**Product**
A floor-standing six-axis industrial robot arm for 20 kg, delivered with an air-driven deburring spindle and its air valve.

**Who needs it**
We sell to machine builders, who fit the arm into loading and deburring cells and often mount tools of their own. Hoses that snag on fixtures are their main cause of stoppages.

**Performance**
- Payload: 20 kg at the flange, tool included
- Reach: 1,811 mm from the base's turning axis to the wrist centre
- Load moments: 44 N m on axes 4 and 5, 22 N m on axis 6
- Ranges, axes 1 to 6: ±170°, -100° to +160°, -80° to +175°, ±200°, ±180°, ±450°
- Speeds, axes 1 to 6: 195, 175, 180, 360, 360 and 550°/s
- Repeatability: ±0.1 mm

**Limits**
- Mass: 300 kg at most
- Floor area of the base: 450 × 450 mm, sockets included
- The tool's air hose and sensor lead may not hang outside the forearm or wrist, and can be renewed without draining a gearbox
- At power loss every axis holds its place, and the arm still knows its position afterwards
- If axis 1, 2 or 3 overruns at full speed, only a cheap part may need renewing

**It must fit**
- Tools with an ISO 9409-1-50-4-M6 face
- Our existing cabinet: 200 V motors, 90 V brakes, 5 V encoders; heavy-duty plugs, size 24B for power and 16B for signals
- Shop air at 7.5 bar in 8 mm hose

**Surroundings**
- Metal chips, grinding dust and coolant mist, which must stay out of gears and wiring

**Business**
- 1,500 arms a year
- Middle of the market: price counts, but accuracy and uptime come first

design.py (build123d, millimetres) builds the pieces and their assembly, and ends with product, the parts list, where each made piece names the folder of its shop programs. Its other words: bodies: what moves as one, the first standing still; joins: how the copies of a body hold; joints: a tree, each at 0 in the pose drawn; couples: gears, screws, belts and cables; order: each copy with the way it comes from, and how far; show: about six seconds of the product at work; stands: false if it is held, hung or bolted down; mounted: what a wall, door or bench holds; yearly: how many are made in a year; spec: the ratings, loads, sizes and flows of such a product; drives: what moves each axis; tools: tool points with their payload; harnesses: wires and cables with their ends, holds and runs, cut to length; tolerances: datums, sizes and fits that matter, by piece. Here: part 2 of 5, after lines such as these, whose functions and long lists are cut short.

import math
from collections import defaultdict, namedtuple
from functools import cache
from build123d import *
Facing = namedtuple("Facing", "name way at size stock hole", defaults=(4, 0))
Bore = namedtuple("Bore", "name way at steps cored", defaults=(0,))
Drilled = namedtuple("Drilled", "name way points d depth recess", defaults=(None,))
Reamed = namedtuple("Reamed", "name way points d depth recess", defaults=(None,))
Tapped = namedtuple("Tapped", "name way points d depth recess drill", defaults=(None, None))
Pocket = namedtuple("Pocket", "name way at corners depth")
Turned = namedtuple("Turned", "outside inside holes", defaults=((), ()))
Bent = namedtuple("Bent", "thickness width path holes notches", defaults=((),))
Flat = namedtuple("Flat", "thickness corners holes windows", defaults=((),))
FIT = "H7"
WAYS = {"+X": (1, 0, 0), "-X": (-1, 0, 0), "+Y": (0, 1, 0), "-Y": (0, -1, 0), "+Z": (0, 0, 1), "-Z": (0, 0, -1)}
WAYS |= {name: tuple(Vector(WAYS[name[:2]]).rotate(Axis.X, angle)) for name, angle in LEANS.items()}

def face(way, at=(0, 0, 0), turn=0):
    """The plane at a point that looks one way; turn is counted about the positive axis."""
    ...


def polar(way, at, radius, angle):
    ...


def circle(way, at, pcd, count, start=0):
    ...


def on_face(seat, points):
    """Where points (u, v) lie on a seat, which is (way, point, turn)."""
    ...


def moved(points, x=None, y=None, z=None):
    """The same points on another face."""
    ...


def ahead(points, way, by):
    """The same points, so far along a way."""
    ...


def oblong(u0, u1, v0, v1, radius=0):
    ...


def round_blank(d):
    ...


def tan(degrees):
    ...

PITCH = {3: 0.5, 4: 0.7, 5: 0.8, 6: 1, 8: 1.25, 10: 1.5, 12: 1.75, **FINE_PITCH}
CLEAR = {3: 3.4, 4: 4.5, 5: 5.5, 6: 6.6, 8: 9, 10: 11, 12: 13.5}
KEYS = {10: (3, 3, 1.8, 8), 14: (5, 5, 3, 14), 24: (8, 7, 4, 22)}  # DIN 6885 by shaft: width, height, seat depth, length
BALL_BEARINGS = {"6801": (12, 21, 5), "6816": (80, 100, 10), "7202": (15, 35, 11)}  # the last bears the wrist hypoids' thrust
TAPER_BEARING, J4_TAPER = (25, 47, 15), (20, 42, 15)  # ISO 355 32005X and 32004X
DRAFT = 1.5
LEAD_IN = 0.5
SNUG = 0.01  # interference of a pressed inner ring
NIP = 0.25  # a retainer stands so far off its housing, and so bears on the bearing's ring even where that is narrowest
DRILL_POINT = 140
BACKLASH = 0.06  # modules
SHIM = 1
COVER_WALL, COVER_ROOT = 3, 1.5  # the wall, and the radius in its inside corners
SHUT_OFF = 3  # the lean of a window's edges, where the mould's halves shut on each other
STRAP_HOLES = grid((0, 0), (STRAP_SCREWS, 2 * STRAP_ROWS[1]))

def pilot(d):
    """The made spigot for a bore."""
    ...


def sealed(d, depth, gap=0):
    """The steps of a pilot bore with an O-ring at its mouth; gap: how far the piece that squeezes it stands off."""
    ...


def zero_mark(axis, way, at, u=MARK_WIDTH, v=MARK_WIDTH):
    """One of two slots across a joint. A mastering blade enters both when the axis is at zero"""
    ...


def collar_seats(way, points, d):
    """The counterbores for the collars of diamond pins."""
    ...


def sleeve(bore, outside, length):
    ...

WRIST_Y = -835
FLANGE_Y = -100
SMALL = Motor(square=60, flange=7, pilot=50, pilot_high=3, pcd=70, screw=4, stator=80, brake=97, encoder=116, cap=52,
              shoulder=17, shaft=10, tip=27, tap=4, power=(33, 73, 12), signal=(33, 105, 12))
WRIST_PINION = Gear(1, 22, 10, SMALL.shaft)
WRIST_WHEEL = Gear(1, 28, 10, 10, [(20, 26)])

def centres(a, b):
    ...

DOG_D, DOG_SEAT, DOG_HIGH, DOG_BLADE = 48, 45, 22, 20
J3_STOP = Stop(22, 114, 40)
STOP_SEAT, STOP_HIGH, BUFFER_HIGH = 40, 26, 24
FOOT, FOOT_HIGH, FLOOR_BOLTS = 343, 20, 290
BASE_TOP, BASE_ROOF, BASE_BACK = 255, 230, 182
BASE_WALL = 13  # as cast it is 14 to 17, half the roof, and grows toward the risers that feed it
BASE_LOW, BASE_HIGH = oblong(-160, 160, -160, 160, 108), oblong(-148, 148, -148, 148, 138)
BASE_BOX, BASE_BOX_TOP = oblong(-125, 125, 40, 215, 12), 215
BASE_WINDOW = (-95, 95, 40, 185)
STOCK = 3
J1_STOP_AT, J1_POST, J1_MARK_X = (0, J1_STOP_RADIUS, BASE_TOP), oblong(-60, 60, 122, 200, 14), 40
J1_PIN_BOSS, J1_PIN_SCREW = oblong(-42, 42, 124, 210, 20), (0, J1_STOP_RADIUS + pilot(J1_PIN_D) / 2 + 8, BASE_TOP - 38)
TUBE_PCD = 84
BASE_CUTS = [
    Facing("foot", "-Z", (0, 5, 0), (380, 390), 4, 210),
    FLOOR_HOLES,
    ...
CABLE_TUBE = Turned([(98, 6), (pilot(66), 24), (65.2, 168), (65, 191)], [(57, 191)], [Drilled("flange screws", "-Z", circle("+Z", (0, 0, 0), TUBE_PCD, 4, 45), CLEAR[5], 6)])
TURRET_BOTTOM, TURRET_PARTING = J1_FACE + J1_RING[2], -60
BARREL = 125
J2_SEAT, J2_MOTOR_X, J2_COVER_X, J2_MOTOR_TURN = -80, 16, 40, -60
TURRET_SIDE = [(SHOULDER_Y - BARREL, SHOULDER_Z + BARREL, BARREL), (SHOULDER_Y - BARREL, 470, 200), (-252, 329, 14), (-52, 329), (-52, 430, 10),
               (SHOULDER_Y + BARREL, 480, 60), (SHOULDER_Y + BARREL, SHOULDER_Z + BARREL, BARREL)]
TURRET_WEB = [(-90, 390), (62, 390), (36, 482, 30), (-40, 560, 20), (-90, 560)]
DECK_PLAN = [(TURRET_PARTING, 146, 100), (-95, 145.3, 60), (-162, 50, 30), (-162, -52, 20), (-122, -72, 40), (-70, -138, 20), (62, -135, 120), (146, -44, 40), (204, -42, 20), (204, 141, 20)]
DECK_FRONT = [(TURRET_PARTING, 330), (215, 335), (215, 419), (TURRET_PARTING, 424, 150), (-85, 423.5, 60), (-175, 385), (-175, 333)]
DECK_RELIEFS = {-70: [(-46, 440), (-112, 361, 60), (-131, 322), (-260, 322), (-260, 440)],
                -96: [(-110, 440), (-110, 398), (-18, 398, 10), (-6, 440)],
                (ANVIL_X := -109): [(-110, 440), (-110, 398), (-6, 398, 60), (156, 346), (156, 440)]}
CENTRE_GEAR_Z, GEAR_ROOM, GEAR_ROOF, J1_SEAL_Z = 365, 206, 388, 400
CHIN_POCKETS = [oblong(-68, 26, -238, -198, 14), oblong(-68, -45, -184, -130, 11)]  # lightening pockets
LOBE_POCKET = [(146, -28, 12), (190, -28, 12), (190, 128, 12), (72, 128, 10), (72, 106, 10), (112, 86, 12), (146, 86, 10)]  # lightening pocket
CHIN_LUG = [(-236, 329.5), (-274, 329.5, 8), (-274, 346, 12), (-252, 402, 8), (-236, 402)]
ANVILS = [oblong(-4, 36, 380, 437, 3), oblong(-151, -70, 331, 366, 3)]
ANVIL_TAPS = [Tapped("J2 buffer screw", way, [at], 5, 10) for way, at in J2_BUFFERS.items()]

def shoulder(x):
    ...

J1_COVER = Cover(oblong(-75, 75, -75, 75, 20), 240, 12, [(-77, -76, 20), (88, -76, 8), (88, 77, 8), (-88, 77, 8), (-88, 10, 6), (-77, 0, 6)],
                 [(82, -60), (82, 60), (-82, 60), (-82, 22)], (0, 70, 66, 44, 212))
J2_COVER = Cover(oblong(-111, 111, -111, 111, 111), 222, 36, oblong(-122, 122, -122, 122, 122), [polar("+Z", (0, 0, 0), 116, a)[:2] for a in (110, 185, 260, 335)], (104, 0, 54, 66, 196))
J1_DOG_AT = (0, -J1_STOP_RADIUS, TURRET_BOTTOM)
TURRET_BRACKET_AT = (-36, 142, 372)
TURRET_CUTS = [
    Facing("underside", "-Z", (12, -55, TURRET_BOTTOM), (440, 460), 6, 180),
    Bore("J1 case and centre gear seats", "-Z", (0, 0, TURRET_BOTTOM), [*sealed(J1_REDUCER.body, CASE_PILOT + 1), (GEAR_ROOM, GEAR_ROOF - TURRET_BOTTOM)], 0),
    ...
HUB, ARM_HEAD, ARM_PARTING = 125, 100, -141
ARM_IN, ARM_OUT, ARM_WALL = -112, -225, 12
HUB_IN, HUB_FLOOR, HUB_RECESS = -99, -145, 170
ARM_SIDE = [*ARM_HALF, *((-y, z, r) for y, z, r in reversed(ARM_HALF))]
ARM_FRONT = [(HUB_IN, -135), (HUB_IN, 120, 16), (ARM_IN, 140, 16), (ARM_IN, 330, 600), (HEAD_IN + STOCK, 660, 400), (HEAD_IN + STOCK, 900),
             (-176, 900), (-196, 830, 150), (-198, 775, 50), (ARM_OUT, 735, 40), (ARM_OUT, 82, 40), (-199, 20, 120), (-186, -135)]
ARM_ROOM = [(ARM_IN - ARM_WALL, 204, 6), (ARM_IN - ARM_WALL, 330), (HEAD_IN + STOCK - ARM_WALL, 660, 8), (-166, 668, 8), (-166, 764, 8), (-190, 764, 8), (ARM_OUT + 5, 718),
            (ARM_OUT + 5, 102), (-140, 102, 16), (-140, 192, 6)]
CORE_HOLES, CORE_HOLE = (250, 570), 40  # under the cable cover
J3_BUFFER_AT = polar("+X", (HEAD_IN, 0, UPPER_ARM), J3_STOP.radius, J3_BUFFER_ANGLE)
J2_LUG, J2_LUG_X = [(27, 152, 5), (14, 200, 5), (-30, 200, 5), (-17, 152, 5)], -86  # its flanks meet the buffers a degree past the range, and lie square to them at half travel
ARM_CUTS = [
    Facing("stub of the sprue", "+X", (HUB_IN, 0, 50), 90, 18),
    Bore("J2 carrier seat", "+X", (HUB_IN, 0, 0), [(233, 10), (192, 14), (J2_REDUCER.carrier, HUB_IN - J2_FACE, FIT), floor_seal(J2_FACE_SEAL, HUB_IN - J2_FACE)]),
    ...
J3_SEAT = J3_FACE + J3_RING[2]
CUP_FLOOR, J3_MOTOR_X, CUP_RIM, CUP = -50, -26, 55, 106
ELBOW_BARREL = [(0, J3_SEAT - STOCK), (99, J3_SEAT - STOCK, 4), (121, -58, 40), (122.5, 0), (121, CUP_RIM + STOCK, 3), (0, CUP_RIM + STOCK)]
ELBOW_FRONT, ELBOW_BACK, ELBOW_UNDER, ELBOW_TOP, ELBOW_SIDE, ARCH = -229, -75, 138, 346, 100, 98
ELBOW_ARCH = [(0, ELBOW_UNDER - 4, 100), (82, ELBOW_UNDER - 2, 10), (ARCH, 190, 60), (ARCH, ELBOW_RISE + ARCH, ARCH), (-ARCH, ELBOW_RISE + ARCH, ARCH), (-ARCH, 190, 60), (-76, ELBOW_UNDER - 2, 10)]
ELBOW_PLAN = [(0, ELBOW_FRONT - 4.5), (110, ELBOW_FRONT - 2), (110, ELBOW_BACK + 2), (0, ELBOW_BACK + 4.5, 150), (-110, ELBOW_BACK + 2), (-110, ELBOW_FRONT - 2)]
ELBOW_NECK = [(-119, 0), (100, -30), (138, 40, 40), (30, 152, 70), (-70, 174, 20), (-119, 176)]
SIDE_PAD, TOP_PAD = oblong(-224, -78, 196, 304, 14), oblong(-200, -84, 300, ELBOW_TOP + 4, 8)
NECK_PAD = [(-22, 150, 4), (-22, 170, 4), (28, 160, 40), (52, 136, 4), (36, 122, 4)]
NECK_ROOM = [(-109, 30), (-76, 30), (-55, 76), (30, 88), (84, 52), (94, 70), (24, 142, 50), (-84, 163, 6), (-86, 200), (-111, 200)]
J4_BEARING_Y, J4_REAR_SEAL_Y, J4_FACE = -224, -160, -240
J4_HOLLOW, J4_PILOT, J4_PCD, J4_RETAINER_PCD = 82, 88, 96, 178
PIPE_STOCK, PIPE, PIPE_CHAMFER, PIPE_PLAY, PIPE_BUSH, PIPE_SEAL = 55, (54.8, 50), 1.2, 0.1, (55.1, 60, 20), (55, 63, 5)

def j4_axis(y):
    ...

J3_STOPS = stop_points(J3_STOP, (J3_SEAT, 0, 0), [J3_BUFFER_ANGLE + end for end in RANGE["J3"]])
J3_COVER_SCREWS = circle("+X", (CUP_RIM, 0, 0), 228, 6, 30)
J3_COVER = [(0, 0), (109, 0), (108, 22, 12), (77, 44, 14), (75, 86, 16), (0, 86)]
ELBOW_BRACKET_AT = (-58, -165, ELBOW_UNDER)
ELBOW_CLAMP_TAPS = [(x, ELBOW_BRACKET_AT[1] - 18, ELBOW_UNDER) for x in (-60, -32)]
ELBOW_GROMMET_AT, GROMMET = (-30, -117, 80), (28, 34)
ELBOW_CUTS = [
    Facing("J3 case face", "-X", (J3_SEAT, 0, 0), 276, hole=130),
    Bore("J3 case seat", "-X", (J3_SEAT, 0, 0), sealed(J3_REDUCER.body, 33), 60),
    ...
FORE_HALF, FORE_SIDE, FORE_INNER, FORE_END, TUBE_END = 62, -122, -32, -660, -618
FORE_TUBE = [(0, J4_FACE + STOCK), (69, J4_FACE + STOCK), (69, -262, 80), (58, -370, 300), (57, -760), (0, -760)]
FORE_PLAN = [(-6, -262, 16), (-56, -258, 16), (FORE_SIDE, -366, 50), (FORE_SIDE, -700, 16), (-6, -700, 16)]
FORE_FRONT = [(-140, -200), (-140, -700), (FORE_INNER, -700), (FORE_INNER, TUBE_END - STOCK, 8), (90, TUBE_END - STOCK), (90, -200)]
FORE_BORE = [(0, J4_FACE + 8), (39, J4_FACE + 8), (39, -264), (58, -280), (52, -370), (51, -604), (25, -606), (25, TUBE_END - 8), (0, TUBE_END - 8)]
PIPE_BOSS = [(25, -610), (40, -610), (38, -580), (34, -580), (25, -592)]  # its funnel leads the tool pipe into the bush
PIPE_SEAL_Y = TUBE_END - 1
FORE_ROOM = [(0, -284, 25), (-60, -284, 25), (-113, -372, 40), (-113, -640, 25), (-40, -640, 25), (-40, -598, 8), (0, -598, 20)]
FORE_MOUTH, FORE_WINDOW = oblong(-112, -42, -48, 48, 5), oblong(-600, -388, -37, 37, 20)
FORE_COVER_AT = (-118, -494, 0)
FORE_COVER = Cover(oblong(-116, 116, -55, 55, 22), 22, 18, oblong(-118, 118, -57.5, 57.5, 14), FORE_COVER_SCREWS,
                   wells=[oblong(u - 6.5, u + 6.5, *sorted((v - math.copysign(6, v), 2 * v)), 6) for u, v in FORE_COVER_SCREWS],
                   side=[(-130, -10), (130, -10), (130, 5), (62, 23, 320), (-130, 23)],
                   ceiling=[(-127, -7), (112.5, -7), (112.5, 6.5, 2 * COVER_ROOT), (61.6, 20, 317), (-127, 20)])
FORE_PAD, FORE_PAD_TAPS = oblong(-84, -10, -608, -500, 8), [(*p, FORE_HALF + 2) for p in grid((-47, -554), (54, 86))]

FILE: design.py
DRESS_PACK_AT, FORE_CLIP_TAPS = (-60, -632, FORE_HALF - 1), [(*p, FORE_HALF - 1) for p in ((-20, -358), (-96, -390), (-20, -482), (-96, -482))]
FORE_BOSS_Z = 47  # bosses under all these holes keep them blind
FORE_LUGS = [(56, y, 0) for y in (-375, -455)]
# The J6 pinion stands further out than J5's, and passes 4.4 over the J5 ring's pitch cone; the teeth of both rise at most 2.1 and 1.7 from their cones.
HYPOID_X, J6_HYPOID_X, HYPOID_OFFSET, MESH_ANGLE, J6_MOTOR_ANGLE = -100, -104, 22, 20, -80
WRIST_PLATE_Y, SPUR_Y, POCKET_Y, PINION_SEAT_Y = -674, -677, -695, -769


def j5_pinion(y):
    return (HYPOID_X, y, HYPOID_OFFSET)


def j6_pinion(y):
    return (J6_HYPOID_X, y, -HYPOID_OFFSET)


def j5_motor(y):
    return polar("+Y", j5_pinion(y), centres(WRIST_PINION, WRIST_WHEEL), MESH_ANGLE)


def j6_shaft(y):
    return polar("+Y", j6_pinion(y), centres(WRIST_PINION, WRIST_WHEEL), MESH_ANGLE)


def j6_motor(y):
    return polar("+Y", j6_shaft(y), centres(WRIST_PINION, WRIST_PINION), J6_MOTOR_ANGLE)


def j5_axis(x):
    return (x, WRIST_Y, 0)


WRIST_SIDE, WRIST_HALF, WRIST_ROW, WRIST_GRIP = -128, 67, 57, 26
FORE_COLLAR = oblong(WRIST_SIDE, 0, FORE_END - 40, FORE_END + 26, 16)
WRIST_SCREW_X = (-113, -85, -57)
WRIST_TAPS = [Tapped("wrist screws", way, [(x, FORE_END, z) for x in WRIST_SCREW_X], 6, 16) for way, z in (("-Y up", WRIST_ROW), ("-Y down", -WRIST_ROW))]
WRIST_DOWELS = [(-99, FORE_END, z) for z in (-WRIST_ROW, WRIST_ROW)]
FORE_CUTS = [
    Facing("root face", "+Y", (0, J4_FACE, 0), 160, 6, 70),
    Bore("J4 hub seat", "+Y", (0, J4_FACE, 0), [(J4_PILOT, 7, FIT), (J4_HOLLOW, 28)], 76),
    Tapped("J4 hub screws", "+Y", circle("+Y", (0, J4_FACE, 0), J4_PCD, 8, 22.5), 6, 17),
    Facing("wrist face", "-Y", (-75, FORE_END, 0), (130, 160)),
    Bore("pipe seal face", "-Y", (0, FORE_END, 0), [(PIPE_SEAL[1] + 3, PIPE_SEAL_Y - FORE_END)], 48),
    Bore("pipe seal and bush seats", "-Y", (0, PIPE_SEAL_Y, 0), [(*PIPE_SEAL[1:], FIT), (PIPE_BUSH[1], PIPE_SEAL[2] + PIPE_BUSH[2], FIT), (PIPE_STOCK + 1, 34)], 48),
    Reamed("dowels", "-Y", WRIST_DOWELS, 5, 9),
    Facing("cover face", "-X", (FORE_COVER_AT[0], -490, 0), (286, 170), 5, 60),
    Tapped("cover screws", "-X", [(FORE_COVER_AT[0], FORE_COVER_AT[1] + u, v) for u, v in FORE_COVER.screws], 4, 8),
    Facing("equipment pad", "+Z", (-47, -554, FORE_HALF + 2), (110, 140)),
    Tapped("equipment holes", "+Z", FORE_PAD_TAPS, 6, 10),
    Tapped("dress pack hole", "+Z", [DRESS_PACK_AT], 8, 7, (13, 2)),
    Tapped("clip holes", "+Z", FORE_CLIP_TAPS, 5, 7, (9, 2)),
    zero_mark("J4", "+Z", (0, J4_FACE - 5, 69.5), v=16),
]
DRIVE_SHAFT_SEAL = (12, 20, 5)
# Slanted holes start 1 before their faces, in the bushes of a jig.
FORE_JIG_CUTS = [taps._replace(points=ahead(taps.points, taps.way, 1), depth=taps.depth + 1) for taps in WRIST_TAPS]
WRIST_PLATE = oblong(WRIST_SIDE, FORE_INNER, -WRIST_HALF, WRIST_HALF, 14)
# These screws keep the oil bath shut and the spur gears in mesh while the wrist is off the arm
WRIST_PLATE_HOLES = Drilled("plate screws", "+Y", [(x, FORE_END - 6, side * z) for x, z in ((-120, 47), (-71, WRIST_ROW)) for side in (-1, 1)], CLEAR[5], 8, (9.5, 6))
BRACKET_HOLES = Drilled("J6 bracket screws", "-Y", [(j6_shaft(0)[0] + x, FORE_END - 8, -37) for x in (-18, 18)], CLEAR[5], 8, (9.5, 6))
WRIST_PLATE_CUTS = [
    Bore("J5 motor seat", "+Y", j5_motor(FORE_END), [*sealed(SMALL.pilot, SMALL.pilot_high + 0.5), (26, 15)]),
    Bore("drive shaft bearing seat", "+Y", j6_shaft(FORE_END), [(21, 2, FIT), (17, 15)]),
    Tapped("J5 motor screws", "+Y", circle("+Y", j5_motor(FORE_END), SMALL.pcd, 4, 45), 4, 9),
    Drilled("wrist screws", "+Y", moved([p for taps in WRIST_TAPS for p in ahead(taps.points, taps.way, 7)], y=FORE_END), 9, 14),
    WRIST_PLATE_HOLES,
    Reamed("dowels", "+Y", WRIST_DOWELS, 5, 15),
    Drilled("room for the locknuts", "-Y", [j5_pinion(WRIST_PLATE_Y + 4), j6_pinion(WRIST_PLATE_Y + 4)], 0, 0, (18, 4)),
    Bore("drive shaft seal seat", "-Y", j6_shaft(WRIST_PLATE_Y), [(*DRIVE_SHAFT_SEAL[1:], FIT)]),
    BRACKET_HOLES,
]
BRACKET_HEAD_Y, BRACKET_BACK_Y, J6_MOTOR_Y, BRACKET_BOTTOM = -541, -514, -504, -47
J6_X = j6_motor(0)[0]
BRACKET_BAR = (J6_X - 30, J6_X + 30, BRACKET_BOTTOM, BRACKET_BOTTOM + 70)
J6_PLATE = oblong(*BRACKET_BAR, 4)
J6_MOTOR_SCREWS = circle("+Y", j6_motor(BRACKET_BACK_Y), SMALL.pcd, 4, 45)
J6_DOWELS = [(J6_X + x, BRACKET_BACK_Y, -41.5) for x in (-20, 20)]
WRIST_TIE = (J6_X + 21.5, -526, BRACKET_BAR[3])
J6_GEAR_ROOM = 23
J6_PORTS = [(BRACKET_BAR[0], -530, z) for z in (-3, -23)]  # grease in and out for the first spur pair, behind the forearm cover
BRACKET_CUTS = [
    Pocket("room for the J5 motor", "+Z", (J6_X, 0, BRACKET_BAR[3]), oblong(-44, 44, FORE_END - 14, BRACKET_HEAD_Y, 11), 40.5),
    Tapped("tie mount", "+Z", [WRIST_TIE], 4, 8),
    Pocket("gear room", "+Y", j6_shaft(BRACKET_BACK_Y), oblong(-13, 17, -35, 13, 12), J6_GEAR_ROOM),
    Bore("floating bearing seat", "+Y", j6_shaft(BRACKET_BACK_Y - J6_GEAR_ROOM), [(21, 9, FIT)]),
    Tapped("J6 motor screws", "+Y", J6_MOTOR_SCREWS, 4, 10),
    collar_seats("+Y", J6_DOWELS[1:], 4),
    Reamed("dowels", "+Y", J6_DOWELS, 4, 7),
    Bore("fixed bearing seat", "-Y", j6_shaft(FORE_END), [(21, 3, FIT), (17, 116)]),
    Tapped("foot screws", "-Y", moved(BRACKET_HOLES.points, y=FORE_END), 5, 14),
    Tapped("grease ports", "-X", J6_PORTS, 8, 11, drill=22),
]
J6_PLATE_CUTS = [
    Bore("J6 motor seat", "+Y", j6_motor(J6_MOTOR_Y), [*sealed(SMALL.pilot, SMALL.pilot_high + 0.5), (26, 11)]),
    Drilled("J6 motor screws", "+Y", moved(J6_MOTOR_SCREWS, y=J6_MOTOR_Y), CLEAR[4], 10),
    Reamed("dowels", "+Y", moved(J6_DOWELS, y=J6_MOTOR_Y), 4, 11),
]
DRIVE_SHAFT = Turned([(10 - 0.02, 9.5), (12 + SNUG, 29.5), (14, 141.5), (12 + SNUG, 155.5), (10 - 0.02, 165)],
                     holes=[Tapped("front screw", "-Z", [(0, 0, 0)], 4, 11), Tapped("rear screw", "+Z", [(0, 0, 165)], 4, 11)])
DRIVE_SHAFT_KEYS = (5, 160)
# Each wrist pinion runs in two 7202B back to back. Spacer and sleeve are ground as a pair, so the nut clamps the inner rings solid at the bearings' own preload.
# A threaded keeper, set with thread locker, clamps the outer rings on the shim: 6 kN of peak thrust shear its thread by 10 MPa
KEEPER_THREAD, KEEPER_HIGH, PINION_BEARING = 36, 8, BALL_BEARINGS["7202"]
KEEPER = Turned([(KEEPER_THREAD, KEEPER_HIGH)], [(29, 1), (22, KEEPER_HIGH)], [Drilled("pin spanner holes", "+Z", circle("+Z", (0, 0, KEEPER_HIGH), 28, 4), 3, 4)])
KEEPER_TAPS = Tapped("keeper threads", "+Y", [j5_pinion(POCKET_Y), j6_pinion(POCKET_Y)], KEEPER_THREAD, KEEPER_HIGH + 2)
PINION_GAP = POCKET_Y - PINION_SEAT_Y - KEEPER_HIGH - 2 * PINION_BEARING[2] - SHIM
PINION_SPACER, PINION_SLEEVE = sleeve(29, PINION_BEARING[1] - 0.1, PINION_GAP), sleeve(PINION_BEARING[0] + 0.1, 20, PINION_GAP)

# ---------------------------------------------------------------- wrist

J5_BARREL, J5_COVER_X, J5_FACE, J5_BEARING_X, J5_HUB_X = 73, -125, -70, -68, -52
SIDE_ARM_HALF = [(-690, 46, 0), (-756, 46, 40), (WRIST_Y + 22, J5_BARREL, 72), (WRIST_Y - J5_BARREL, J5_BARREL, J5_BARREL)]
SIDE_ARM = [*SIDE_ARM_HALF, *((y, -z, r) for y, z, r in reversed(SIDE_ARM_HALF))]
SIDE_ARM_PLAN = [(WRIST_SIDE + 0.5, -680), (WRIST_SIDE + 0.5, -920), (J5_FACE + STOCK, -920), (J5_FACE + STOCK, -744, 40), (-41, -680)]
J5_COVER_PCD, J5_RETAINER_PCD, J5_HUB_PCD, J5_RING_PCD, BEVEL_PCD = 134, 120, 130, 59, 36
J5_SEAL, J6_FRONT_SEAL, J6_REAR_SEAL = (75, 90, 7), (85, 95, 6), (55, 63, 5)
SPUR_ROOM = oblong(J6_HYPOID_X - 18.5, -62.5, -40.5, 44.5, 13)
WRIST_HOUSING_CUTS = [
    Facing("plate face", "+Y", (-75, WRIST_PLATE_Y, 0), (140, 170), 6),
    Pocket("spur gear room", "+Y", (0, WRIST_PLATE_Y, 0), SPUR_ROOM, WRIST_PLATE_Y - POCKET_Y),
    Bore("J5 pinion seat", "+Y", j5_pinion(POCKET_Y), [(PINION_BEARING[1], POCKET_Y - PINION_SEAT_Y, FIT), (29, 92)]),
    Bore("J6 pinion seat", "+Y", j6_pinion(POCKET_Y), [(PINION_BEARING[1], POCKET_Y - PINION_SEAT_Y, FIT), (29, 92)]),
    KEEPER_TAPS,
    Tapped("outer plate screws", "+Y", moved(WRIST_PLATE_HOLES.points[:2], y=WRIST_PLATE_Y), 5, 14),
    Tapped("inner plate screws", "+Y", moved(WRIST_PLATE_HOLES.points[2:], y=WRIST_PLATE_Y), 5, 17),
    Reamed("dowels", "+Y", moved(WRIST_DOWELS, y=WRIST_PLATE_Y), 5, 9),
    Facing("cover face", "-X", j5_axis(J5_COVER_X), 148, hole=100),
    Bore("gear room", "-X", j5_axis(J5_COVER_X), [(124, 41, FIT)], 84),
    Tapped("cover screws", "-X", circle("+X", j5_axis(J5_COVER_X), J5_COVER_PCD, 8), 4, 9),
    Facing("retainer face", "+X", j5_axis(J5_FACE), 148, hole=80),
    Bore("J5 bearing seat", "+X", j5_axis(J5_FACE), [*sealed(100, 11, NIP), (94, 15)], 84),
    Tapped("retainer screws", "+X", circle("+X", j5_axis(J5_FACE), J5_RETAINER_PCD, 8, 22.5), 4, 10),
]
WRIST_SEATS = [Pocket("screw seats", way, ahead(ahead(taps.points, taps.way, WRIST_GRIP + 7), way, 8)[1], oblong(-56, 56, -7, 7, 6.5), 15)
               for taps, way in zip(WRIST_TAPS, ("+Z back", "-Z back"))]
WRIST_JIG_CUTS = [Drilled("wrist screws", way, ahead(taps.points, taps.way, 13), CLEAR[6], WRIST_GRIP - 13) for taps, way in zip(WRIST_TAPS, ("+Y down", "+Y up"))]
J5_COVER = Turned([(pilot(124), 2), (144, 9)], holes=[Drilled("screws", "+Z", circle("+Z", (0, 0, 5), J5_COVER_PCD, 8), CLEAR[4], 3, (7.5, 4)),
                                                      Tapped("oil plug", "+Z", [(0, 0, 9)], 10, 12), Tapped("vent plug", "+Z", [(-12, -34, 9)], 8, 12)])
J5_RETAINER = Turned([(142, 10)], [(100, 2 - NIP), (J5_SEAL[1], 10)],
                     [Drilled("screws", "+Z", circle("+Z", (0, 0, 5.5), J5_RETAINER_PCD, 8, 22.5), CLEAR[4], 6, (8, 4.5)), zero_mark("J5", "+Z", (-70, 0, 10), u=8)])
J5_HUB_ANGLES = [a for a in range(0, 360, 45) if a != 180]  # none where the J6 axis passes
J5_HUB_END, TAPER_GAP = 34, 4
J5_HUB_PINS = circle("+Z", (0, 0, J5_HUB_END), J5_RING_PCD, 2, 30)
J5_HUB = Turned([(pilot(121), 2), (140, 9), (J5_SEAL[0], 18), (70, J5_HUB_END)], [TAPER_BEARING[1:], (41, TAPER_BEARING[2] + TAPER_GAP), (TAPER_BEARING[1], J5_HUB_END)],
                [Drilled("wrist body screws", "+Z", [polar("+Z", (0, 0, 4.8), J5_HUB_PCD / 2, a) for a in J5_HUB_ANGLES], CLEAR[4], 3, (7.5, 4.2)),
                 Tapped("ring gear screws", "+Z", circle("+Z", (0, 0, J5_HUB_END), J5_RING_PCD, 6), 5, 10.5),
                 Reamed("ring gear dowels", "+Z", J5_HUB_PINS, 5, 7), collar_seats("+Z", J5_HUB_PINS, 5), zero_mark("J5", "+Z", (-70, 0, 9), u=8)])
# The ring gear's screws clamp it solid on the hub, through its shim. The bearing's shim is then ground so that the gear's skirt nips the inner ring by 0.01 at most
J5_SHIM_HOLES = Drilled("screws and dowels", "+Z", moved(J5_HUB.holes[1].points + J5_HUB.holes[2].points, z=SHIM), CLEAR[5], SHIM)
CROSS_SLEEVE = sleeve(TAPER_BEARING[0] + 0.1, 31, TAPER_GAP)  # ground to length for the tapers' preload; the end plate clamps through it
# The J6 ring gear slides on over its key with 0.03 of play, so that no press force goes through the tapers, and the end screw clamps it.
# Retaining compound fills seat and keyway: 1,580 mm2 at 12 MPa, half its rating, hold 225 N m against a peak of 143, so the key never knocks
CROSS_SHAFT_X, CROSS_SHAFT_KEY, J6_RING_PLAY = -41, 55.5, 0.03
CROSS_SHAFT_PINS = circle("+Z", (0, 0, 3), BEVEL_PCD, 2)
CROSS_SHAFT = Turned([(pilot(16), 3), (47, 8), (TAPER_BEARING[0] + SNUG, 43.5), (24 - J6_RING_PLAY, 67.5)],
                     holes=[Tapped("bevel gear screws", "-Z", circle("+Z", (0, 0, 3), BEVEL_PCD, 6, 30), 5, 7), Reamed("bevel gear dowels", "-Z", CROSS_SHAFT_PINS, 5, 6),
                            collar_seats("-Z", CROSS_SHAFT_PINS, 5), Tapped("end screw", "+Z", [(0, 0, 67.5)], 8, 17)])
END_PLATE_D = 31
END_PLATE = Flat(5, round_blank(END_PLATE_D), [(0, 0, CLEAR[8])])
WRIST_RING, J6_FACE, J6_BEARING_Y, J6_BACK, WRIST_WALL_X = 57.5, -83, -77, -40, -33
WRIST_DISC = [(0, J5_HUB_X - STOCK), (70.5, J5_HUB_X - STOCK), (70.5, -26, 11), (0, -26)]
WRIST_NOSE = [(0, J6_FACE - STOCK), (WRIST_RING, J6_FACE - STOCK), (WRIST_RING, -52, 12), (44, J6_BACK + 3, 4), (0, J6_BACK + 3)]
WRIST_WEB = [(-50, 10, 9), (-50, -80, 9), (-4, -80, 9), (-4, -56, 9), (-27, -36, 20), (-30, 10, 9)]
J6_RETAINER_PCD, FLANGE_PCD, PASSAGE = 106, 66, 50
WRIST_PLUG_AT = (0, -66, WRIST_RING - 1.5)
SWIVEL_SCREW = (38, -38, 0)
WRIST_BODY_CUTS = [
    Facing("hub face", "-X", (J5_HUB_X, 0, 0), 143, 6, 100),
    Bore("bevel gear room", "-X", (J5_HUB_X, 0, 0), [(121, WRIST_WALL_X - J5_HUB_X, FIT)]),
    Tapped("hub screws", "-X", [polar("+X", (J5_HUB_X, 0, 0), J5_HUB_PCD / 2, a) for a in J5_HUB_ANGLES], 4, 9),
    Facing("retainer face", "-Y", (0, J6_FACE, 0), 140, 6, 70),
    Bore("J6 bearing seat", "-Y", (0, J6_FACE, 0), [*sealed(96, 6, NIP), (92, 37)], 0),
    Bore("rear seal seat", "-Y", (0, J6_FACE + 37, 0), [(J6_REAR_SEAL[1], 5.5, FIT), (57, 11)]),
    Tapped("retainer screws", "-Y", circle("+Y", (0, J6_FACE, 0), J6_RETAINER_PCD, 8, 22.5), 3, 7),
    Tapped("swivel's torque arm", "+Y", [SWIVEL_SCREW], 3, 5, (24, 2)),
    Tapped("oil port", "+Z", [WRIST_PLUG_AT], 8, 14, (14, 3)),
]
J6_RETAINER = Turned([(2 * WRIST_RING, 10)], [(96, 2 - NIP), (90, 4), (J6_FRONT_SEAL[1], 10)],
                     [Drilled("screws", "+Z", circle("+Z", (0, 0, 6.5), J6_RETAINER_PCD, 8, 22.5), CLEAR[3], 7, (6, 3.5)), zero_mark("J6", "+Z", (0, 55, 10), v=8)])
FLANGE_PIN = (48, 0, 23.7)
FLANGE = Turned([(80, 8.7), (J6_FRONT_SEAL[0], 17.7), (108, 23.7)], [(56, 3.5), (PASSAGE, 23.7)],
                [Drilled("bevel gear screws", "+Z", circle("+Z", (0, 0, 17.7), FLANGE_PCD, 6, 30), CLEAR[4], 18, (8, 6)),
                 Tapped("tool screws", "+Z", circle("+Z", (0, 0, 23.7), FLANGE_PCD, 6), 6, 12), Reamed("tool dowel", "+Z", [FLANGE_PIN], 4, 7),
                 collar_seats("+Z", [FLANGE_PIN], 4), zero_mark("J6", "+Z", (0, 55, 23.7), v=8)])

# ---------------------------------------------------------------- harness brackets

# Two block clamps, DIN 3015-1 group 3, grip the harness. J1 twists the 760 between them by 225 degrees a metre
CLAMP, CLAMP_BORE, CLAMP_SCREWS, CLINCH_NUT = (50, 30, 36), 23, (-16.5, 16.5), (11, 4, 8.7, 0.9)
CLAMP_HOLES = Drilled("screws", "-Z", [(x, 0, 6) for x in CLAMP_SCREWS], CLEAR[6], CLAMP[2] / 2, (11, 6))
BASE_CLAMP_AT, TURRET_CLAMP_AT = (0, -14, 90), (-6, TURRET_BRACKET_AT[1] + 3, 486)
TUBE_FOOT = BASE_ROOF - CABLE_TUBE.outside[0][1]
BASE_BRACKET = Bent(3, 78, [(-42, -1.5), (BASE_CLAMP_AT[1] - 1.5, -1.5), (BASE_CLAMP_AT[1] - 1.5, BASE_CLAMP_AT[2] - CLAMP[1] / 2 - TUBE_FOOT)],
                    [(0, 42 - TUBE_PCD / 8 ** 0.5, i * TUBE_PCD / 8 ** 0.5, CLEAR[5]) for i in (-1, 1)] + [(1, TUBE_FOOT - 1.5 - BASE_CLAMP_AT[2], y, CLINCH_NUT[2]) for y in CLAMP_SCREWS])
TURRET_BRACKET = Bent(3, 110, [(-1.5, -37), (-1.5, 136), (22, 136)],
                      [(0, z - TURRET_BRACKET_AT[2] + 37, x - TURRET_BRACKET_AT[0], CLEAR[cut.d]) for cut in TURRET_CUTS[-2:] for x, _, z in cut.points]
                      + [(0, TURRET_CLAMP_AT[2] - TURRET_BRACKET_AT[2] + 37, TURRET_CLAMP_AT[0] + x - TURRET_BRACKET_AT[0], CLINCH_NUT[2]) for x in CLAMP_SCREWS])
ELBOW_STRAP, ELBOW_BUSH = ("-X", (-1.5, 0, -146), 0), (-4, 70)  # on their bracket
ELBOW_BRACKET = Bent(3, 74, [(-29, -1.5), (0, -1.5), (0, -176)], [(0, 11, ELBOW_BRACKET_AT[0] - x, CLEAR[6]) for x, _, _ in ELBOW_CLAMP_TAPS]
                     + [(1, ELBOW_BUSH[1] - 1.5, ELBOW_BUSH[0], GROMMET[1]), *((1, -z - 1.5, y, CLEAR[5]) for _, y, z in on_face(ELBOW_STRAP, STRAP_HOLES))])
TIE_NOTCHES = (37, 49)  # two ties lie in notches of the bracket's tongue, so far below its foot, and can't slide off it
TIE_BRACKET = Bent(1.5, 14, [(4.5, 0.75), (-21, 0.75), (-21, -56)], [(0, 4.5, 0, CLEAR[4])], [(1, below + 0.75, 6, 3) for below in TIE_NOTCHES])

# ---------------------------------------------------------------- tool

ISO_PCD, SPINDLE_PCD = 50, 86
ADAPTER_PIN = (0, ISO_PCD / 2, 27)
# Tools centre in the recess or on the 63 rim, which the flange screws' counterbores notch
ADAPTER = Turned([(pilot(PASSAGE), 3), (108, 11), (82, 19), (pilot(63), 27)], [(28, 21), (31.5, 27)],
                 [Drilled("flange screws", "+Z", circle("+Z", (0, 0, 13), FLANGE_PCD, 6), CLEAR[6], 10, (11, 14)),
                  Tapped("tool screws", "+Z", circle("+Z", (0, 0, 27), ISO_PCD, 4, 45), 6, 12), Reamed("tool dowel", "+Z", [ADAPTER_PIN], 6, 7),
                  collar_seats("+Z", [ADAPTER_PIN], 6), Reamed("flange dowel", "+Z", [(48, 0, 11)], 4, 9)])
SENSOR_Y, SENSOR = FLANGE_Y - 24, (98, 100)
SWIVEL = (26, 32)  # diameter, and how far it stands behind the sensor
SPINDLE = [(0, 0), (51, 0), (51, 10, 2), (36, 10), (36, 80), (46, 84, 3), (46, 96, 4), (30, 118, 10), (15, 143, 2), (0, 143)]
COLLET = [(0, 60), (8, 60), (8, 144), (11, 144), (11, 168, 2), (3, 172), (3, 150), (0, 150)]
BURR = [(0, 150), (3, 150), (3, 180), (6, 182), (6, 190, 6), (0, 198)]


# ================================================================ features

def outline(corners):
    """A face inside corners (u, v) or (u, v, radius)."""
    points, arcs = [Vector(c[0], c[1]) for c in corners], []
    for k, corner in enumerate(corners):
        here, radius = points[k], corner[2] if len(corner) > 2 else 0
        back, on = (points[k - 1] - here).normalized(), (points[(k + 1) % len(points)] - here).normalized()
        half = math.radians(back.get_angle(on)) / 2
        reach, middle = radius / math.tan(half), radius / math.sin(half) - radius
        arcs.append((here + back * reach, here + (back + on).normalized() * middle, here + on * reach) if radius else (here,))
    edges = []
    for arc, following in zip(arcs, arcs[1:] + arcs[:1]):
        if len(arc) > 1:
            edges.append(Edge.make_three_point_arc(*arc))
        if (following[0] - arc[-1]).length > 1e-5:
            edges.append(Edge.make_line(arc[-1], following[0]))
    return Face(Wire(edges))


def inset(corners, by):
    """The corners of the outline that lies so far inside."""
    points = [Vector(c[0], c[1]) for c in corners]
    sense = math.copysign(1, sum(points[k - 1].cross(p).Z for k, p in enumerate(points)))
    result = []
    for k, corner in enumerate(corners):
        come, go = (points[k] - points[k - 1]).normalized(), (points[(k + 1) % len(points)] - points[k]).normalized()
        at = points[k] + Vector(0, 0, sense).cross(come + go) * (by / (1 + come.dot(go)))
        radius = corner[2] if len(corner) > 2 else 0
        result.append((at.X, at.Y, radius and radius - by * math.copysign(1, sense * come.cross(go).Z)))
    return result


def prism(plane, corners, low, high):
    with BuildPart() as part:
        extrude(plane.offset(low) * outline(corners), high - low, dir=plane.z_dir)
    return part.part


def drafted(plane, corners, low, high, parting=0, edges=(0, 0), draft=DRAFT):
    """A body that has these corners on the parting and leans in toward low and high, where its edges are rounded."""
    with BuildPart() as part:
        loft([plane.offset(h) * outline(inset(corners, abs(h - parting) * tan(draft))) for h in sorted({low, parting, high})], ruled=True)
        for level, radius in zip((low, high), edges):
            if radius:
                fillet([e for e in part.edges() if abs(plane.to_local_coords(e @ 0.5).Z - level) < 1e-4], radius)
    return part.part


def revolved(profile, way="+Z", at=(0, 0, 0)):
    """Corners (r, z) or (r, z, radius), turned about an axis."""
    with BuildPart() as part:
        revolve(Plane.XZ * outline(profile), Axis.Z)
    return face(way, at).location * part.part


def ring(inner, outer, low, high, way="+Z", at=(0, 0, 0)):
    return revolved(oblong(inner / 2, outer / 2, low, high), way, at)


def boss(d, high, way, at):
    """A round, drafted boss that stands on a point; d is its diameter at the top."""
    return revolved([(0, 0), (d / 2 + high * tan(2 * DRAFT), 0), (d / 2, high, 3), (0, high)], way, at)


def along_y(corners, y0, y1):
    """Corners (x, z), drawn out along y."""
    return prism(Plane.XZ, corners, -max(y0, y1), -min(y0, y1))


def rim(part, way, least=0.5):
    """The edges round all faces that look one way."""
    edges = [e for f in part.faces() if f.normal_at().dot(Vector(WAYS[way])) > least for e in f.edges()]
    return [e for e in edges if sum(e.is_same(other) for other in edges) == 1]


def blended(body, other, radius):
    """Both as one, with a fillet along the seam."""
    with BuildPart() as part:
        add([body, other])
        fillet(new_edges(body, other, combined=part.part), radius)
    return part.part


def contour(steps, side):
    """The points (r, z) along turned steps, with a lead-in on each outer corner; side is 1 outside and -1 in a bore."""
    points, start = [], 0
    for k, (d, end) in enumerate(steps):
        drops = [side * (d - steps[j][0]) / 2 if 0 <= j < len(steps) else math.inf for j in (k - 1, k + 1)]
        first, last = (max(0, min(LEAD_IN, drop / 4, (end - start) / 4)) for drop in drops)
        points += [(d / 2 - side * first, start), (d / 2, start + first), (d / 2, end - last), (d / 2 - side * last, end)]
        start = end
    return list(dict.fromkeys(points))


def drill_depth(cut):
    """How deep the drill's full diameter goes."""
    if isinstance(cut, Tapped):
        return cut.drill or cut.depth + 2 * PITCH[cut.d]
    return cut.depth + isinstance(cut, Reamed)


def drill_size(cut):
    if isinstance(cut, Tapped):
        return round(cut.d - PITCH[cut.d] + 0.01, 1)
    return cut.d - 0.2 * isinstance(cut, Reamed)


FACE_MILL = 50


def cutters(cut):
    """The solids that a machined feature takes away."""
    if isinstance(cut, Facing):
        if isinstance(cut.size, tuple):
            u, v = (side / 2 for side in cut.size)
            return [prism(face(cut.way, cut.at), oblong(-u, u, -v, v, FACE_MILL / 2), 0, cut.stock + 1)]
        return [ring(0, cut.size, 0, cut.stock + 1, cut.way, cut.at)]
    if isinstance(cut, Pocket):
        return [prism(face(cut.way, cut.at), cut.corners, -cut.depth, 0)]
    if isinstance(cut, Bore):
        profile, top = [], 0
        for d, depth, *fit in cut.steps:
            profile += [(d / 2 + LEAD_IN, -top), (d / 2, -top - LEAD_IN)] if fit else [(d / 2, -top)]
            profile.append((d / 2, -depth))
            top = depth
        return [revolved([(0, 0), *profile, (0, -top)], cut.way, cut.at)]
    r, depth = drill_size(cut) / 2, drill_depth(cut)
    profile = [(0, cut.recess[1]), (cut.recess[0] / 2, cut.recess[1]), (cut.recess[0] / 2, 0)] if cut.recess else [(0, 0)]
    profile += [(cut.d / 2, 0), (cut.d / 2, -cut.depth), (r, -cut.depth), (r, -depth), (0, -depth - r / tan(DRILL_POINT / 2))]
    hole = revolved(list(dict.fromkeys(profile)))
    return [face(cut.way, p).location * hole for p in cut.points]


def machined(blank, cuts, rooms=()):
    """A blank less its cored rooms and its machined features, one after the other."""
    with BuildPart() as part:
        add(blank)
        for room in rooms:
            add(room, mode=Mode.SUBTRACT)
        for cut in cuts:
            add(cutters(cut), mode=Mode.SUBTRACT)
    return part.part


def turned(spec):
    inside = contour(spec.inside, -1) if spec.inside else [(0, 0), (0, spec.outside[-1][1])]
    return machined(revolved([*contour(spec.outside, 1), *reversed(inside)]), spec.holes)


def teeth(module, count, low, high):
    """Involute spur teeth of 20 degrees, one of them on +x."""
    pitch = module * count / 2
    base, root, tip = pitch * math.cos(math.radians(20)), pitch - 1.25 * module, pitch + module

    def flank(r, k, side):
        angle = math.acos(min(base / r, 1))
        half = (math.pi / 2 - BACKLASH) / count + tan(20) - math.radians(20) - math.tan(angle) + angle
        return Vector(r, 0).rotate(Axis.Z, 360 * k / count + side * math.degrees(half))

    start, edges = max(base, root), []
    for k in range(count):
        for side in (-1, 1):
            edges.append(Edge.make_three_point_arc(*(flank(r, k, side) for r in (start, (start + tip) / 2, tip))))
            if start > root:
                edges.append(Edge.make_line(flank(root, k, side), flank(start, k, side)))
        edges += [Edge.make_line(flank(tip, k, -1), flank(tip, k, 1)), Edge.make_line(flank(root, k, 1), flank(root, k + 1, -1))]
    return Solid.extrude(Pos(Z=low) * Face(Wire(edges)), (0, 0, high - low))


def keyway_top(bore):
    _, height, depth, _ = KEYS[bore]
    return bore / 2 + height - depth + 0.2


def keyway(bore, low, high):
    return prism(Plane.XY, oblong(0, keyway_top(bore), -KEYS[bore][0] / 2, KEYS[bore][0] / 2), low, high)


def key_seat(shaft, z, length=None):
    width, _, depth, usual = KEYS[shaft]
    half = (length or usual) / 2
    return Pocket("key seat", "+X", (shaft / 2, 0, z), oblong(-width / 2, width / 2, -half, half, width / 2), depth)


def gear_blank(gear):
    outside = [(gear.module * (gear.teeth + 2), gear.width), *gear.hub]
    return Turned(outside, [(gear.bore, outside[-1][1])], gear.holes)


def spur_gear(gear):
    with BuildPart() as gaps:
        add(ring(0, gear.module * (gear.teeth + 4), 0, gear.width))
        add(teeth(gear.module, gear.teeth, 0, gear.width), mode=Mode.SUBTRACT)
    with BuildPart() as part:
        add(turned(gear_blank(gear)))
        add(gaps.part, mode=Mode.SUBTRACT)
        if gear.bore in KEYS:
            add(keyway(gear.bore, 0, gear_blank(gear).outside[-1][1]), mode=Mode.SUBTRACT)
    return part.part


def flat_sheet(spec):
    with BuildPart() as part:
        with BuildSketch():
            add(outline(spec.corners))
            for x, y, d in spec.holes:
                with Locations((x, y)):
                    Circle(d / 2, mode=Mode.SUBTRACT)
            for x, y, length, width in spec.windows:
                with Locations((x, y)):
                    RectangleRounded(length, width, 2, mode=Mode.SUBTRACT)
        extrude(amount=spec.thickness)
    return part.part


def bent_sheet(spec):
    """Square bends with an inner radius of one thickness."""
    t, path = spec.thickness, [Vector(p) for p in spec.path]
    legs = [(b - a).normalized() for a, b in zip(path, path[1:])]
    sides = {1: [], -1: []}
    for k, point in enumerate(path):
        come, go = legs[max(k - 1, 0)], legs[min(k, len(legs) - 1)]
        turn = come.cross(go).Z
        for side, corners in sides.items():
            at = point + Vector(0, 0, side).cross(come + go) * (t / 2 / (1 + come.dot(go)))
            corners.append((at.X, at.Y, turn and 1.5 * t - side * turn * t / 2))
    with BuildPart() as part:
        add(along_y(sides[1] + sides[-1][::-1], -spec.width / 2, spec.width / 2))
        for leg, along, y, d in spec.holes:
            at = path[leg] + legs[leg] * along
            with Locations(Plane((at.X, y, at.Y), z_dir=(-legs[leg].Y, 0, legs[leg].X))):
                Cylinder(d / 2, 2 * t, mode=Mode.SUBTRACT)
        for leg, along, length, depth in spec.notches:
            at = path[leg] + legs[leg] * along
            with Locations(*(Plane((at.X, side * spec.width / 2, at.Y), (0, 1, 0), (-legs[leg].Y, 0, legs[leg].X)) for side in (-1, 1))):
                Box(2 * depth, length, 2 * t, mode=Mode.SUBTRACT)
    return part.part


def cover_outside(spec):
    with BuildPart() as body:
        add(drafted(Plane.XY, spec.corners, 0, spec.height, edges=(0, spec.edge)))
        if spec.side:
            add(along_y(spec.side, -200, 200), mode=Mode.INTERSECT)
    with BuildPart() as part:
        add(blended(body.part, prism(Plane.XY, inset(spec.corners, -10 * COVER_WALL), 0, COVER_WALL), COVER_ROOT))
        add(drafted(Plane.XY, spec.flange, 0, 2 * COVER_WALL), mode=Mode.INTERSECT)
        add(body.part)
        for well in spec.wells:
            add(drafted(Plane.XY, well, COVER_WALL, spec.height, spec.height, (COVER_ROOT, 0)), mode=Mode.SUBTRACT)
        with Locations(*spec.screws):
            Cylinder(CLEAR[4] / 2, 2 * COVER_WALL, mode=Mode.SUBTRACT)
    return part.part


def cover_window(spec):
    x, y, length, width, height = spec.slot
    return drafted(Plane.XY, oblong(x - length / 2, x + length / 2, y - width / 2, y + width / 2), 0, height, draft=SHUT_OFF)


def cover_shell(spec):
    """The cover as it leaves the mould."""
    with BuildPart() as room:
        add(drafted(Plane.XY, inset(spec.corners, COVER_WALL), 0, spec.height - COVER_WALL, edges=(0, spec.edge - COVER_WALL)))
        if spec.side:
            add(along_y(spec.ceiling, -200, 200), mode=Mode.INTERSECT)
        for well in spec.wells:
            add(drafted(Plane.XY, inset(well, -COVER_WALL), 0, spec.height, spec.height), mode=Mode.SUBTRACT)
    with BuildPart() as part:
        add(cover_outside(spec))
        add(room.part, mode=Mode.SUBTRACT)
        if spec.slot:
            add(cover_window(spec), mode=Mode.SUBTRACT)
    return part.part


# ================================================================ castings: the skin with its stock, and the cored rooms

def base_body(wall, low, high):
    with BuildPart() as part:
        loft([Plane.XY.offset(low) * outline(inset(BASE_LOW, wall)), Plane.XY.offset(high) * outline(inset(BASE_HIGH, wall))], ruled=True)
        fillet(rim(part, "+Z"), 9)
    return part.part


def base_skin():
    with BuildPart() as part:
        add(blended(base_body(0, FOOT_HIGH - 5, BASE_TOP + STOCK), drafted(Plane.XY, oblong(-FOOT / 2, FOOT / 2, -FOOT / 2, FOOT / 2, 22), -STOCK, FOOT_HIGH, -STOCK, (0, 3)), 6))
        add(drafted(Plane.XY, BASE_BOX, -STOCK, BASE_BOX_TOP, -STOCK, (0, 6)))
        add(drafted(Plane.XY, J1_POST, BASE_BOX_TOP - 10, J1_STOP_AT[2] + STOCK, BASE_BOX_TOP - 10, (0, 3)))
        split(bisect_by=face("+Y", (0, BASE_BACK + STOCK, 0)), keep=Keep.BOTTOM)
    return part.part


def base_rooms():
    with BuildPart() as part:
        add(base_body(BASE_WALL, -STOCK - 5, BASE_ROOF - STOCK))
        add(along_y(oblong(*BASE_WINDOW, 12), 60, BASE_BACK + STOCK + 5))
        add(along_y(oblong(-108, 108, 24, 202, 12), 60, BASE_BACK - 16))
        add(ring(0, 56, 200, BASE_TOP + STOCK + 5))
        add(drafted(Plane.XY, J1_PIN_BOSS, BASE_WINDOW[3], BASE_TOP, BASE_TOP, (6, 0)), mode=Mode.SUBTRACT)
    return [part.part]


def make_base():
    return machined(base_skin(), BASE_CUTS, base_rooms())

def turret_skin():
    with BuildPart() as part:
        add(prism(Plane.XY, DECK_PLAN, 300, 450))
        add(along_y(DECK_FRONT, -200, 200), mode=Mode.INTERSECT)
        fillet(rim(part, "+Z"), 8)
        add([revolved([(0, 0), (BARREL + 2, 0), (BARREL + 10, 220), (0, 220)], way, shoulder(x)) for way, x in (("+X", 20), ("-X", -70))], mode=Mode.SUBTRACT)
        for x, corners in DECK_RELIEFS.items():
            add(drafted(Plane.YZ, corners, -200, x, -200), mode=Mode.SUBTRACT)
        add(blended(drafted(Plane.YZ, TURRET_SIDE, J2_SEAT - STOCK, J2_COVER_X + STOCK, TURRET_PARTING, (6, 5), draft=1.1),
                    drafted(Plane.YZ, TURRET_WEB, J2_SEAT - 2, -48, TURRET_PARTING, (5, 5)), 6))
        add([*(drafted(Plane.YZ, anvil, ANVIL_X, TURRET_PARTING, TURRET_PARTING) for anvil in ANVILS), drafted(Plane.YZ, CHIN_LUG, J2_SEAT, -48, TURRET_PARTING)])
    return part.part


def turret_rooms():
    low = TURRET_BOTTOM - 12
    gears = revolved([(0, low), (GEAR_ROOM / 2 - 3, low), (GEAR_ROOM / 2 - 4, GEAR_ROOF - STOCK, 4), (0, GEAR_ROOF - STOCK)])
    reducer = revolved([(0, J2_SEAT - 8), (90, J2_SEAT - 8), (88, -6, 6), (50, -6, 4), (50, J2_MOTOR_X + STOCK), (92, J2_MOTOR_X + STOCK, 4),
                        (94, J2_COVER_X + 8), (0, J2_COVER_X + 8)], "+X", shoulder(0))
    dog = revolved([(0, -12), (DOG_D / 2 - STOCK, -12), (DOG_D / 2 - 4, DOG_SEAT - STOCK, 3), (0, DOG_SEAT - STOCK)], at=J1_DOG_AT)
    return [gears, dog, *(drafted(Plane.XY, pocket, low, 402, low, (0, 7)) for pocket in CHIN_POCKETS), drafted(Plane.XY, LOBE_POCKET, low, 385, low, (0, 8)), reducer]


def make_turret():
    return machined(turret_skin(), TURRET_CUTS + ANVIL_TAPS, turret_rooms())


def upper_arm_skin():
    with BuildPart() as part:
        add(drafted(Plane.YZ, ARM_SIDE, ARM_OUT - 10, HUB_IN + 10, ARM_PARTING))
        add(along_y(ARM_FRONT, -150, 150), mode=Mode.INTERSECT)
        fillet(rim(part, "-X"), 22)
        fillet(rim(part, "+X"), 5)
        add(revolved([(0, HUB_FLOOR - STOCK), (HUB_RECESS / 2 - 4, HUB_FLOOR - STOCK, 6), (HUB_RECESS / 2 + 2, ARM_OUT - 5), (0, ARM_OUT - 5)], "+X"), mode=Mode.SUBTRACT)
        add(revolved([(0, HUB_IN + 1), (112, HUB_IN + 1), (110, HUB_IN - 7), (92, HUB_IN - 7), (90, HUB_IN - 11), (0, HUB_IN - 11)], "+X"), mode=Mode.SUBTRACT)
    return blended(part.part, drafted(Plane.YZ, J2_LUG, ARM_IN - 2, J2_LUG_X, ARM_IN - 2, (0, 2)), 2)


def upper_arm_rooms():
    with BuildPart() as part:
        add(drafted(Plane.YZ, inset(ARM_SIDE, ARM_WALL), ARM_OUT + ARM_WALL, HUB_IN, ARM_PARTING, (16, 0)))
        add(along_y(ARM_ROOM, -150, 150), mode=Mode.INTERSECT)
        add([ring(0, CORE_HOLE, -15, 5, "-X", (ARM_OUT, 0, z)) for z in CORE_HOLES])
        add(boss(J3_STOP.d + 20, STOP_SEAT + 24, "-X", J3_BUFFER_AT), mode=Mode.SUBTRACT)
    return [part.part]


def make_upper_arm():
    return machined(upper_arm_skin(), ARM_CUTS, upper_arm_rooms())


def elbow_housing_skin():
    with BuildPart() as arch:
        add(along_y(ELBOW_ARCH, -250, -50))
        add(prism(Plane.XY, ELBOW_PLAN, 100, 400), mode=Mode.INTERSECT)
        fillet(rim(arch, "+Y"), 9)
    gearbox = blended(arch.part, drafted(Plane.YZ, SIDE_PAD, 60, ELBOW_SIDE + STOCK, 60, (0, 4)), 3)
    barrel = blended(revolved(ELBOW_BARREL, "+X"), drafted(Plane.YZ, ELBOW_NECK, -72, 50, 0, (14, 14)), 6)
    with BuildPart() as part:
        add(blended(barrel, gearbox, 10))
        add(drafted(Plane.YZ, TOP_PAD, -40, 20, 0, (5, 5)))
        add(drafted(Plane.YZ, NECK_PAD, -56, 4, 0, (3, 3)))
        add([revolved([(0, -STOCK), (20, -STOCK, 2), (22, -J3_SEAT), (10, 18 - J3_SEAT), (0, 18 - J3_SEAT)], "+X", at) for at in J3_STOPS])
    return part.part


def elbow_housing_rooms():
    cup = [(0, J3_SEAT - 8), (72, J3_SEAT - 8), (71, -64, 3), (34, -64, 3), (34, J3_MOTOR_X + STOCK), (63, J3_MOTOR_X + STOCK), (66, CUP_FLOOR, 4),
           (CUP - 2, CUP_FLOOR, 6), (CUP, CUP_RIM + 8), (0, CUP_RIM + 8)]
    gearbox = [(0, ELBOW_FRONT - 10), (73, ELBOW_FRONT - 10), (73, J4_REAR_SEAL_Y - STOCK), (56, J4_REAR_SEAL_Y - STOCK), (56, -143), (82, -143, 8),
               (82, ELBOW_BACK - 12, 8), (53, ELBOW_BACK - 12), (53, ELBOW_BACK + 10), (0, ELBOW_BACK + 10)]
    with BuildPart() as part:
        add(drafted(Plane.YZ, NECK_ROOM, -49, 40))
        add([boss(22, STOP_SEAT + 24, "+X", at) for at in J3_STOPS], mode=Mode.SUBTRACT)
        add(revolved(cup, "+X"))
        add(revolved(gearbox, "+Y", j4_axis(0)))
    return [part.part]


def make_elbow_housing():
    return machined(elbow_housing_skin(), ELBOW_CUTS, elbow_housing_rooms())


def forearm_skin():
    with BuildPart() as part:
        add(blended(drafted(Plane.XY, FORE_PLAN, -FORE_HALF, FORE_HALF, 0, (13, 13)), revolved(FORE_TUBE, "+Y"), 12))
        add(drafted(Plane.XY, FORE_COLLAR, -WRIST_HALF, WRIST_HALF, 0, (13, 13)))
        add(drafted(Plane.XY, FORE_FRONT, -80, 80), mode=Mode.INTERSECT)
        split(bisect_by=face("+Y", (0, FORE_END - STOCK, 0)), keep=Keep.TOP)
        add(drafted(Plane.XY, FORE_PAD, 40, FORE_HALF + 5, 40, (0, 2)))
        add([boss(14, 7, "+X", at) for at in FORE_LUGS])
    return part.part


def forearm_rooms():
    with BuildPart() as part:
        add(revolved(FORE_BORE, "+Y"))
        add(drafted(Plane.XY, FORE_ROOM, -54, 54, 0, (15, 15)))
        add(along_y(FORE_MOUTH, FORE_END - 8, -612))
        add(prism(Plane.YZ, FORE_WINDOW, FORE_SIDE - 5, -95))
        add(revolved(PIPE_BOSS, "+Y"), mode=Mode.SUBTRACT)
        add([boss(16, FORE_HALF - FORE_BOSS_Z, "-Z", at) for at in moved([DRESS_PACK_AT, *FORE_CLIP_TAPS, *FORE_PAD_TAPS], z=FORE_HALF)], mode=Mode.SUBTRACT)
    return [part.part]


def make_forearm():
    return machined(forearm_skin(), FORE_CUTS + FORE_JIG_CUTS, forearm_rooms())


def wrist_housing_skin():
    with BuildPart() as part:
        add(drafted(Plane.YZ, SIDE_ARM, WRIST_SIDE - 5, FORE_INNER, HYPOID_X))
        add(prism(Plane.XY, SIDE_ARM_PLAN, -100, 100), mode=Mode.INTERSECT)
        fillet([e for way in ("-X", "+X") for e in rim(part, way) if (e @ 0.5).Y < -695], 4)
        for half, front in ((WRIST_HALF, -689), (53, -706)):
            add(along_y([(HYPOID_X, half + 0.5), (WRIST_SIDE, half, 14), (WRIST_SIDE, -half, 14), (HYPOID_X, -half - 0.5), (-42, 1 - half, 14), (-42, half - 1, 14)], -710, -660)
                & drafted(Plane.YZ, oblong(front, WRIST_PLATE_Y + 4, -80, 80), WRIST_SIDE - 5, FORE_INNER + 5, HYPOID_X))
    return part.part


def wrist_housing_rooms():
    return [revolved([(0, WRIST_SIDE - 5), (59, WRIST_SIDE - 5), (58, -87), (44, -87), (44, J5_FACE + 8), (0, J5_FACE + 8)], "+X", j5_axis(0)),
            drafted(Plane.XZ, inset(SPUR_ROOM, STOCK), -FORE_END, -POCKET_Y - STOCK, -FORE_END, (0, 4))]


def make_wrist_housing():
    return machined(wrist_housing_skin(), WRIST_HOUSING_CUTS + WRIST_SEATS + WRIST_JIG_CUTS, wrist_housing_rooms())


def wrist_body_skin():
    with BuildPart() as part:
        add(revolved(WRIST_DISC, "+X") & drafted(Plane.XY, oblong(-90, WRIST_DISC[-1][1] - 0.2, -90, 90), -80, 80))
        add(revolved(WRIST_NOSE, "+Y") & drafted(Plane.XY, oblong(-90, 90, -120, WRIST_NOSE[-1][1] - 0.2), -80, 80))
        add(drafted(Plane.XY, WRIST_WEB, -55, 55, 0, (7, 7)))
    return part.part


def wrist_body_rooms():
    with BuildPart() as part:
        add(ring(0, 114, J5_HUB_X - 10, WRIST_WALL_X - STOCK, "+X"))
        add(revolved([(0, J6_FACE - 8), (43, J6_FACE - 8), (43, -49), (25, -49), (25, J6_BACK + 8), (0, J6_BACK + 8)], "+Y"))
    return [part.part]


def make_wrist_body():
    return machined(wrist_body_skin(), WRIST_BODY_CUTS, wrist_body_rooms())


# ================================================================ covers

def make_j1_motor_cover():
    return cover_shell(J1_COVER)


def make_j2_motor_cover():
    return cover_shell(J2_COVER)


def j3_cover_outside():
    with BuildPart() as part:
        add(blended(revolved(J3_COVER), ring(0, 240, 0, COVER_WALL), COVER_ROOT))
        with Locations(*(p[1:] for p in J3_COVER_SCREWS)):
            Cylinder(CLEAR[4] / 2, 2 * COVER_WALL, mode=Mode.SUBTRACT)
    return part.part
